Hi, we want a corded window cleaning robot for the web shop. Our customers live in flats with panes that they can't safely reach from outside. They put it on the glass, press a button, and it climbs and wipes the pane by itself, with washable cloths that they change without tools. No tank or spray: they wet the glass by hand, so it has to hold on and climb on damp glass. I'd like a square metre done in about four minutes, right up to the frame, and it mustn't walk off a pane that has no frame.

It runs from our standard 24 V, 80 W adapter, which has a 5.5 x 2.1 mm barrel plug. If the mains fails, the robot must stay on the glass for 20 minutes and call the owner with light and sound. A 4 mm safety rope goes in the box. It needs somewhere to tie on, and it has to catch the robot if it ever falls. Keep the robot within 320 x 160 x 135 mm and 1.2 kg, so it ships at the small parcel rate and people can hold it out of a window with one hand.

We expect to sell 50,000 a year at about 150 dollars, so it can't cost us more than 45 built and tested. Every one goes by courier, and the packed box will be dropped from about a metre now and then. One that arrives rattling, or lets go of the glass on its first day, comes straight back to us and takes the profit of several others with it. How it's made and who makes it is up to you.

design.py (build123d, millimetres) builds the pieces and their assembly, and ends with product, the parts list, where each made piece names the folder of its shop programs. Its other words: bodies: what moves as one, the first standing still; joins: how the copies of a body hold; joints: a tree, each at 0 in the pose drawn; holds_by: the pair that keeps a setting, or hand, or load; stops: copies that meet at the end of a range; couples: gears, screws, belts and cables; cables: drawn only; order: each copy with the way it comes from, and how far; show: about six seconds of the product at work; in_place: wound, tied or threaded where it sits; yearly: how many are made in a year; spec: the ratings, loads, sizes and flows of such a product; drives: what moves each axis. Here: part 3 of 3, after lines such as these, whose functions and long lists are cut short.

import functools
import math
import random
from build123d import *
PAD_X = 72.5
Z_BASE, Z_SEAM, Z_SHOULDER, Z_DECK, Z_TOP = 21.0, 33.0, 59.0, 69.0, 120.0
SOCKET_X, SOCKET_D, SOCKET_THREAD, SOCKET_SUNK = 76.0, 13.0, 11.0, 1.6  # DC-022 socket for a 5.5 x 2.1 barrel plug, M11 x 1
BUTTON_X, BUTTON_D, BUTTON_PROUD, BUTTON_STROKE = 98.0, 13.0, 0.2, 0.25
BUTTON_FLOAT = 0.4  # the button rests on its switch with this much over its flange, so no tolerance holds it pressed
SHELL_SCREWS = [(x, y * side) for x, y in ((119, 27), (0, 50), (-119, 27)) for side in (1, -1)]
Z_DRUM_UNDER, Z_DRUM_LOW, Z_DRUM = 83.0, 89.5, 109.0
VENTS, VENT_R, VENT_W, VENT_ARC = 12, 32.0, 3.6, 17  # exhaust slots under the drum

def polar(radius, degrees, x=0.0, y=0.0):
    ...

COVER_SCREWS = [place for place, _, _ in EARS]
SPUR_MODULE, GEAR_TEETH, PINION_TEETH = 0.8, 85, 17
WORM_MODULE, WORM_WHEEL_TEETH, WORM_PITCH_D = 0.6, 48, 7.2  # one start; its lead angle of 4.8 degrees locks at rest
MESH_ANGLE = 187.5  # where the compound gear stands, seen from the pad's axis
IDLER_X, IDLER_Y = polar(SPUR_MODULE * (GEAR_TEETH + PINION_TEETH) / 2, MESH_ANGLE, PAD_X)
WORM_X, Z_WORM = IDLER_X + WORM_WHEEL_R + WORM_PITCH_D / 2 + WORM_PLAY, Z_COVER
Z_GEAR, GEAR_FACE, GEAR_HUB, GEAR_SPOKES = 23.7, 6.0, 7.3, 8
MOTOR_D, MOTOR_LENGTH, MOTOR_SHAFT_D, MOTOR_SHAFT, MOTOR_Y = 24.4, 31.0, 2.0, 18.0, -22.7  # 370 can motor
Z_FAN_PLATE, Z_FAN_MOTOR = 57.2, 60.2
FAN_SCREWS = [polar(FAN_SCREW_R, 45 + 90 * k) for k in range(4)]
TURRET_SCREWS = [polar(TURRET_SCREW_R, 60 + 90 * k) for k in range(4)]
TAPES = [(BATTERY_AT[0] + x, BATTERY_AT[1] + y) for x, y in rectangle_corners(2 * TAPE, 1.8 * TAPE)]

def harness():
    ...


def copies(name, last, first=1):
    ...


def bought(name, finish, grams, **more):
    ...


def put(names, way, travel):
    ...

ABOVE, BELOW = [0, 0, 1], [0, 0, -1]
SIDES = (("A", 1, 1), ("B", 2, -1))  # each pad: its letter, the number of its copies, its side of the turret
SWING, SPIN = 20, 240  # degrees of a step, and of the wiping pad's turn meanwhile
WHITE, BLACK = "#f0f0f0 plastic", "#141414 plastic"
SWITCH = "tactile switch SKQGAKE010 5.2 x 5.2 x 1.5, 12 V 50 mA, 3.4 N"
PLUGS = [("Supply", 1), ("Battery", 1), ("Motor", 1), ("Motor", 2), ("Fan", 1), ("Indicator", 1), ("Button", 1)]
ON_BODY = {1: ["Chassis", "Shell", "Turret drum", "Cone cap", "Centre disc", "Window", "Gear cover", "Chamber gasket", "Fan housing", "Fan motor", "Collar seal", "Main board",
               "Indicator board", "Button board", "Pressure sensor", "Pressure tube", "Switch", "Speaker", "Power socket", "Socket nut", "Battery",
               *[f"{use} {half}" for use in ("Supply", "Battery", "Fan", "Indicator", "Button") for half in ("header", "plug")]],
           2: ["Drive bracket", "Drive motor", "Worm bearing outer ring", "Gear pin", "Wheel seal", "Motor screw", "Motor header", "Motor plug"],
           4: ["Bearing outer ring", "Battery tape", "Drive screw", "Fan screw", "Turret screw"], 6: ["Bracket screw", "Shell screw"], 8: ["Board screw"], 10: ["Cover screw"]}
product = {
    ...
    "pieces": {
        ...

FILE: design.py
        "Socket nut": bought("panel nut M11 x 1", "nickel", 1.2, threads=[{"male": False, "d": SOCKET_THREAD, "pitch": 1, "from": [0, 0, 0], "to": [0, 0, 2]}]),
        "Switch": bought(SWITCH, "stainless steel", 0.1),
        "Switch key": bought(SWITCH, "brass", 0.02),
        "Speaker": bought("magnetic sounder 12 mm, 3 V 42 ohm", BLACK, 1.2),
        "Pressure sensor": bought("pressure sensor XGZP6859D, -10 kPa, 3.3 V", BLACK, 0.4),
        "Pressure tube": bought("silicone tube 5 x 2.8, cut to length", "white rubber", 0.1, material="silicone"),
        "Supply header": bought("JST B4B-XH-A header, 3 A a way", "white plastic", 0.5),
        "Supply plug": bought("JST XHP-4 plug, 3 A a way", "white plastic", 0.4),
        "Battery header": bought("JST B3B-XH-A header, 3 A", "white plastic", 0.4),
        "Battery plug": bought("JST XHP-3 plug, 3 A", "white plastic", 0.3),
        "Motor header": bought("JST B2B-XH-A header, 3 A", "white plastic", 0.3),
        "Motor plug": bought("JST XHP-2 plug, 3 A", "white plastic", 0.2),
        "Fan header": bought("JST B02B-XASK-1 header, 3 A", "white plastic", 0.4),
        "Fan plug": bought("JST XAP-02V-1 plug, 3 A", "white plastic", 0.3),  # its latch is left undrawn
        "Indicator header": bought("JST B9B-PH-K header, 2 A", "white plastic", 0.6),
        "Indicator plug": bought("JST PHR-9 plug, 2 A", "white plastic", 0.5),
        "Button header": bought("JST B2B-PH-K header, 2 A", "white plastic", 0.2),
        "Button plug": bought("JST PHR-2 plug, 2 A", "white plastic", 0.1),
        **{f"{use} screw": {"bought": "TAPPING 2.9x9.5"} for use in ("Bracket", "Cover", "Fan", "Turret", "Shell")},
        "Board screw": {"bought": "TAPPING 2.2x6"},
        "Wheel washer": {"bought": "DIN137 M3", "finish": "stainless steel"},
        "Wheel screw": {"bought": "ISO7045 M3x8", "finish": "stainless steel"},  # bought with a nylon locking patch, which is left undrawn
        "Drive screw": {"bought": "ISO7380 M3x5"},  # bought with a nylon locking patch, which is left undrawn
        "Motor screw": {"bought": "ISO10642 M3x6"},  # bought with a nylon locking patch, which is left undrawn
    },
    "bodies": {
        **{f"pad {side}": [f"{name}-{n}" for name in ("Output shaft", "Output gear", "Bearing inner ring", "Wheel", "Wheel washer", "Wheel screw", "Cloth ring", "Cloth", "Cloth elastic")]
           + [f"Bearing inner ring-{n + 2}"] for side, n, _ in SIDES[::-1]},
        "body": [copy for count, names in ON_BODY.items() for name in names for copy in copies(name, count)],
        **{f"compound gear {side}": [f"Compound gear-{n}"] for side, n, _ in SIDES},
        **{f"worm {side}": [f"{name}-{n}" for name in ("Drive armature", "Worm", "Worm bearing inner ring", "Worm clip")] for side, n, _ in SIDES},
        "fan": ["Fan armature-1", "Impeller-1", "Impeller shroud-1"],
        "button": ["Button-1", "Switch key-1"],
    },
    "joins": [
        ["Cone cap-1", "Turret drum-1", "snap"], ["Centre disc-1", "Cone cap-1", "glue"], ["Window-1", "Shell-1", "glue"],
        ["Speaker-1", "Shell-1", "glue"], ["Collar seal-1", "Shell-1", "glue"], ["Chamber gasket-1", "Gear cover-1", "glue"],
        ["Impeller-1", "Fan armature-1", "press"], ["Impeller shroud-1", "Impeller-1", "weld"],  # ultrasonic
        ["Switch-1", "Button board-1", "solder"], ["Pressure sensor-1", "Main board-1", "solder"],
        ["Pressure tube-1", "Gear cover-1", "press"], ["Pressure tube-1", "Pressure sensor-1", "press"],
        *[[tape, other, "glue"] for tape in copies("Battery tape", len(TAPES)) for other in ("Gear cover-1", "Battery-1")],
        *[[f"{use} header-{n}", "Main board-1", "solder"] for use, n in PLUGS],
        *[[f"{use} plug-{n}", f"{use} header-{n}", "press"] for use, n in PLUGS],  # their contacts and a detent hold them, and they pull out by hand
        *[join for _, n, _ in SIDES for join in (
            [f"Wheel seal-{n}", "Chassis-1", "glue"], [f"Worm bearing inner ring-{n}", f"Worm-{n}", "press"], [f"Worm clip-{n}", f"Worm-{n}", "snap"],
            [f"Worm-{n}", f"Drive armature-{n}", "press"], [f"Gear pin-{n}", "Chassis-1", "press"],
            [f"Output gear-{n}", f"Output shaft-{n}", "press"],
            [f"Bearing inner ring-{n}", f"Output shaft-{n}", "press"], [f"Bearing inner ring-{n + 2}", f"Output shaft-{n}", "press"],
            [f"Bearing outer ring-{n}", "Chassis-1", "press"], [f"Bearing outer ring-{n + 2}", f"Drive bracket-{n}", "press"],
            [f"Cloth ring-{n}", f"Wheel-{n}", "snap"], [f"Cloth elastic-{n}", f"Cloth-{n}", "sew"])],  # the elastic holds each cloth on its ring's studs
    ],
    "joints": [
        {"name": "pad B", "type": "hinge", "on": "pad B", "moves": "body", "at": [-PAD_X, 0, Z_GEAR], "axis": BELOW},
        {"name": "pad A", "type": "hinge", "on": "body", "moves": "pad A", "at": [PAD_X, 0, Z_GEAR], "axis": ABOVE},
        *[joint for side, _, s in SIDES for joint in (
            {"name": f"compound gear {side}", "type": "hinge", "on": "body", "moves": f"compound gear {side}", "at": [s * IDLER_X, s * IDLER_Y, Z_GEAR], "axis": ABOVE},
            {"name": f"worm {side}", "type": "hinge", "on": "body", "moves": f"worm {side}", "at": [s * WORM_X, s * MOTOR_Y, Z_WORM], "axis": [0, s, 0]})],
        {"name": "fan", "type": "hinge", "on": "body", "moves": "fan", "at": [0, 0, Z_FAN_MOTOR], "axis": ABOVE},
        {"name": "button", "type": "slide", "on": "body", "moves": "button", "at": [BUTTON_X, 0, Z_DECK], "axis": BELOW, "range": [-BUTTON_FLOAT, BUTTON_STROKE],
         "holds_by": ["Switch key-1", "Switch-1"]},
    ],
    "stops": [{"joint": "button", "at": -BUTTON_FLOAT, "between": ["Button-1", "Shell-1"]}, {"joint": "button", "at": BUTTON_STROKE, "between": ["Switch key-1", "Switch-1"]}],

    "couples": [couple for side, n, _ in SIDES for couple in (
        {"follows": f"compound gear {side}", "drive": f"pad {side}", "ratio": -GEAR_TEETH / PINION_TEETH, "between": [f"Compound gear-{n}", f"Output gear-{n}"]},
        {"follows": f"worm {side}", "drive": f"compound gear {side}", "ratio": -WORM_WHEEL_TEETH, "between": [f"Worm-{n}", f"Compound gear-{n}"]})],
    # 10 mN m x 240 x 0.45 in grease, less 0.03 for the seal's lip, gives over 1 N m at 29 rpm; swinging the level body up a window takes 0.75.
    # The bridges limit the current at 2 N m. The worms lock at rest, so there are no brakes.
    # By its tip speed the fan draws about 2.4 kPa and holds with 27 N a pad; on the battery, at 27 W, 1.6 kPa and 18 N. The robot weighs 10 N.
    # With the wiping pad turning against the swing, the other grips for an upward step from a friction of 0.45.
    "drives": [
        *[{"joint": f"pad {side}", "by": [f"Drive motor-{n}", f"Drive armature-{n}"], "rated": 1.0, "peak": 2.0, "speed": 175} for side, n, _ in SIDES],
        {"joint": "fan", "by": ["Fan motor-1", "Fan armature-1"], "rated": 0.018, "peak": 0.019, "speed": 114000},
    ],
    # Rails
    #   VIN    24 V, 3.3 A from the outside adapter, through the socket, the supply plug (two ways a pole) and a 4 A fuse
    #   VBAT   14.8 V, 1.9 A from the battery through its plug and a 3 A fuse; a CN3704 charges it from VIN at 0.6 A to 16.8 V, within 1 %, and ends the charge
    #          The controller lets it charge only while the pads stand, and starts or resumes a run only with a full battery
    #   VSYS   VIN through a MOSFET, or VBAT through its switch and a diode, 3 A; it feeds the fan, so suction outlasts a loss of mains
    #   +3V3   0.2 A, stepped down from VSYS, for controller, radio, sensors and lamps
    # Loads and inputs
    #   Drive motors A and B   one DRV8870 bridge each on VIN, limited to 0.85 A, with a shunt to feel the frame; red and black pairs
    #                          The controller lowers these limits so that both together stay under 1.1 A
    #   Fan motor              a 40 V MOSFET on VSYS, pulsed to 18 V on mains and full on from the battery; red and black pair through the housing's notch
    #                          A shunt and a comparator end each pulse at 3.2 A, which keeps the mean under 3 A, at the start too
    #   Gyroscope, pressure sensor and Bluetooth radio lie on the main board; there are no encoders
    #   Five lamps, infrared receiver and sounder   indicator board, by the nine-way ribbon
    #   Button                 white pair to the controller: a short press stops both bridges, a long one the fan too, and opens the battery's switch
    "cables": harness(),
    "order": [
        {"put": ["Chassis-1"]},
        put(copies("Gear pin", 2), ABOVE, 10),
        *[step for side, n, s in SIDES for step in (
            {"group": f"spindle {side}", "steps": [
                {"put": [f"Output shaft-{n}"]}, put(f"Output gear-{n}", BELOW, 30),
                put([f"Bearing inner ring-{n}", f"Bearing outer ring-{n}"], BELOW, 20),
                put([f"Bearing inner ring-{n + 2}", f"Bearing outer ring-{n + 2}"], ABOVE, 10)]},
            put(f"@spindle {side}", ABOVE, 45),
            {"group": f"motor {side}", "steps": [
                {"put": [f"Drive motor-{n}", f"Drive armature-{n}"]},
                put(f"Worm-{n}", [0, s, 0], 20),  # pressed to a gauge that leaves the armature in the middle of its end play
                put([f"Worm bearing inner ring-{n}", f"Worm bearing outer ring-{n}"], [0, s, 0], 8), put(f"Worm clip-{n}", [s, 0, 0], 8)]},
            {"group": f"drive {side}", "steps": [{"put": [f"Drive bracket-{n}"]}, put(f"@motor {side}", ABOVE, 20),
                                                 put(copies("Drive screw", 2 * n, 2 * n - 1), [0, s, 0], 8)]},
            put(f"@drive {side}", ABOVE, 25),
            put(copies("Bracket screw", 3 * n, 3 * n - 2), ABOVE, 25),
            put(f"Compound gear-{n}", ABOVE, 30))],  # the gears are greased now
        {"group": "cover", "steps": [{"put": ["Gear cover-1"]}, put("Chamber gasket-1", BELOW, 12)]},
        put("@cover", ABOVE, 25),
        put(copies("Cover screw", len(COVER_SCREWS)), ABOVE, 20),
        {"group": "rotor", "steps": [{"put": ["Impeller-1"]}, put("Impeller shroud-1", BELOW, 10)]},
        {"group": "fan unit", "steps": [{"put": ["Fan housing-1"]}, put(["Fan motor-1", "Fan armature-1"], ABOVE, 30),
                                        put(copies("Motor screw", 2), BELOW, 20), put("@rotor", BELOW, 15)]},
        put("@fan unit", ABOVE, 20),
        put(copies("Fan screw", len(FAN_SCREWS)), ABOVE, 20),
        put("Pressure tube-1", ABOVE, 20),
        {"group": "controller", "steps": [{"put": ["Main board-1"]}, put([f"{use} header-{n}" for use, n in PLUGS], ABOVE, 10), put("Pressure sensor-1", BELOW, 10)]},
        put("@controller", ABOVE, 25),
        put(copies("Board screw", 4), ABOVE, 20),
        put(copies("Battery tape", len(TAPES)), ABOVE, 20),
        put("Battery-1", ABOVE, 25),
        {"group": "key", "steps": [{"put": ["Button board-1"]}, put(["Switch-1", "Switch key-1"], ABOVE, 5)]},
        {"group": "top", "steps": [
            {"put": ["Shell-1"]}, put("Turret drum-1", ABOVE, 15), put(copies("Turret screw", len(TURRET_SCREWS)), BELOW, 50),
            put("Cone cap-1", ABOVE, 12), put(["Centre disc-1", "Window-1", "Power socket-1"], ABOVE, 20),
            put(["Socket nut-1", "Button-1", "Speaker-1", "Collar seal-1", "Indicator board-1"], BELOW, 45),
            put("@key", BELOW, 40), put(copies("Board screw", 8, 5), BELOW, 40)]},
        put([f"{use} plug-{n}" for use, n in PLUGS], ABOVE, 15),  # three of them hang from the shell, which is held over the chassis meanwhile
        put("@top", ABOVE, 85),
        put(copies("Shell screw", len(SHELL_SCREWS)), BELOW, 40),
        put(copies("Wheel seal", 2), BELOW, 15),
        put(copies("Wheel", 2), BELOW, 15),
        put(copies("Wheel washer", 2), BELOW, 15),
        put(copies("Wheel screw", 2), BELOW, 15),
        *[step for side, n, _ in SIDES for step in (
            {"group": f"bonnet {side}", "steps": [{"put": [f"Cloth-{n}"]}, {"put": [f"Cloth elastic-{n}"], "in_place": "threaded"}]},
            {"group": f"mop {side}", "steps": [{"put": [f"Cloth ring-{n}"]}, {"put": [f"@bonnet {side}"], "in_place": "opened"}]},
            put(f"@mop {side}", BELOW, 25))],
    ],
    "show": [
        {"move": {"button": BUTTON_STROKE}, "seconds": 0.2}, {"move": {"button": 0}, "seconds": 0.2},
        {"light": True, "seconds": 0.2},
        {"move": {"fan": 1440}, "seconds": 0.9, "steady": True},
        {"move": {"fan": 3600, "pad B": -SWING, "pad A": -SPIN}, "seconds": 1.4, "steady": True},
        {"move": {"fan": 7920, "pad B": SWING, "pad A": SPIN}, "seconds": 2.8, "steady": True},
        {"move": {"fan": 10080, "pad B": 0, "pad A": 0}, "seconds": 1.4, "steady": True},
    ],
    "spec": {"size": [290, 145, 120], "grams": 1050, "volts": 24, "watts": 80, "run_hours": 0.33,
             "loads": [{"joint": f"pad {side}", "newton_metres": 2.0} for side, _, _ in SIDES],
             # The air comes in through the cloths, and its pressure is below the room's
             "flows": [{"of": "air", "bar": 0.024, "in": [*polar(20, MESH_ANGLE + 30, s * PAD_X), 10], "out": [VENT_R, 0, Z_DRUM_UNDER + 1], "bore": 3} for _, _, s in SIDES]},
}
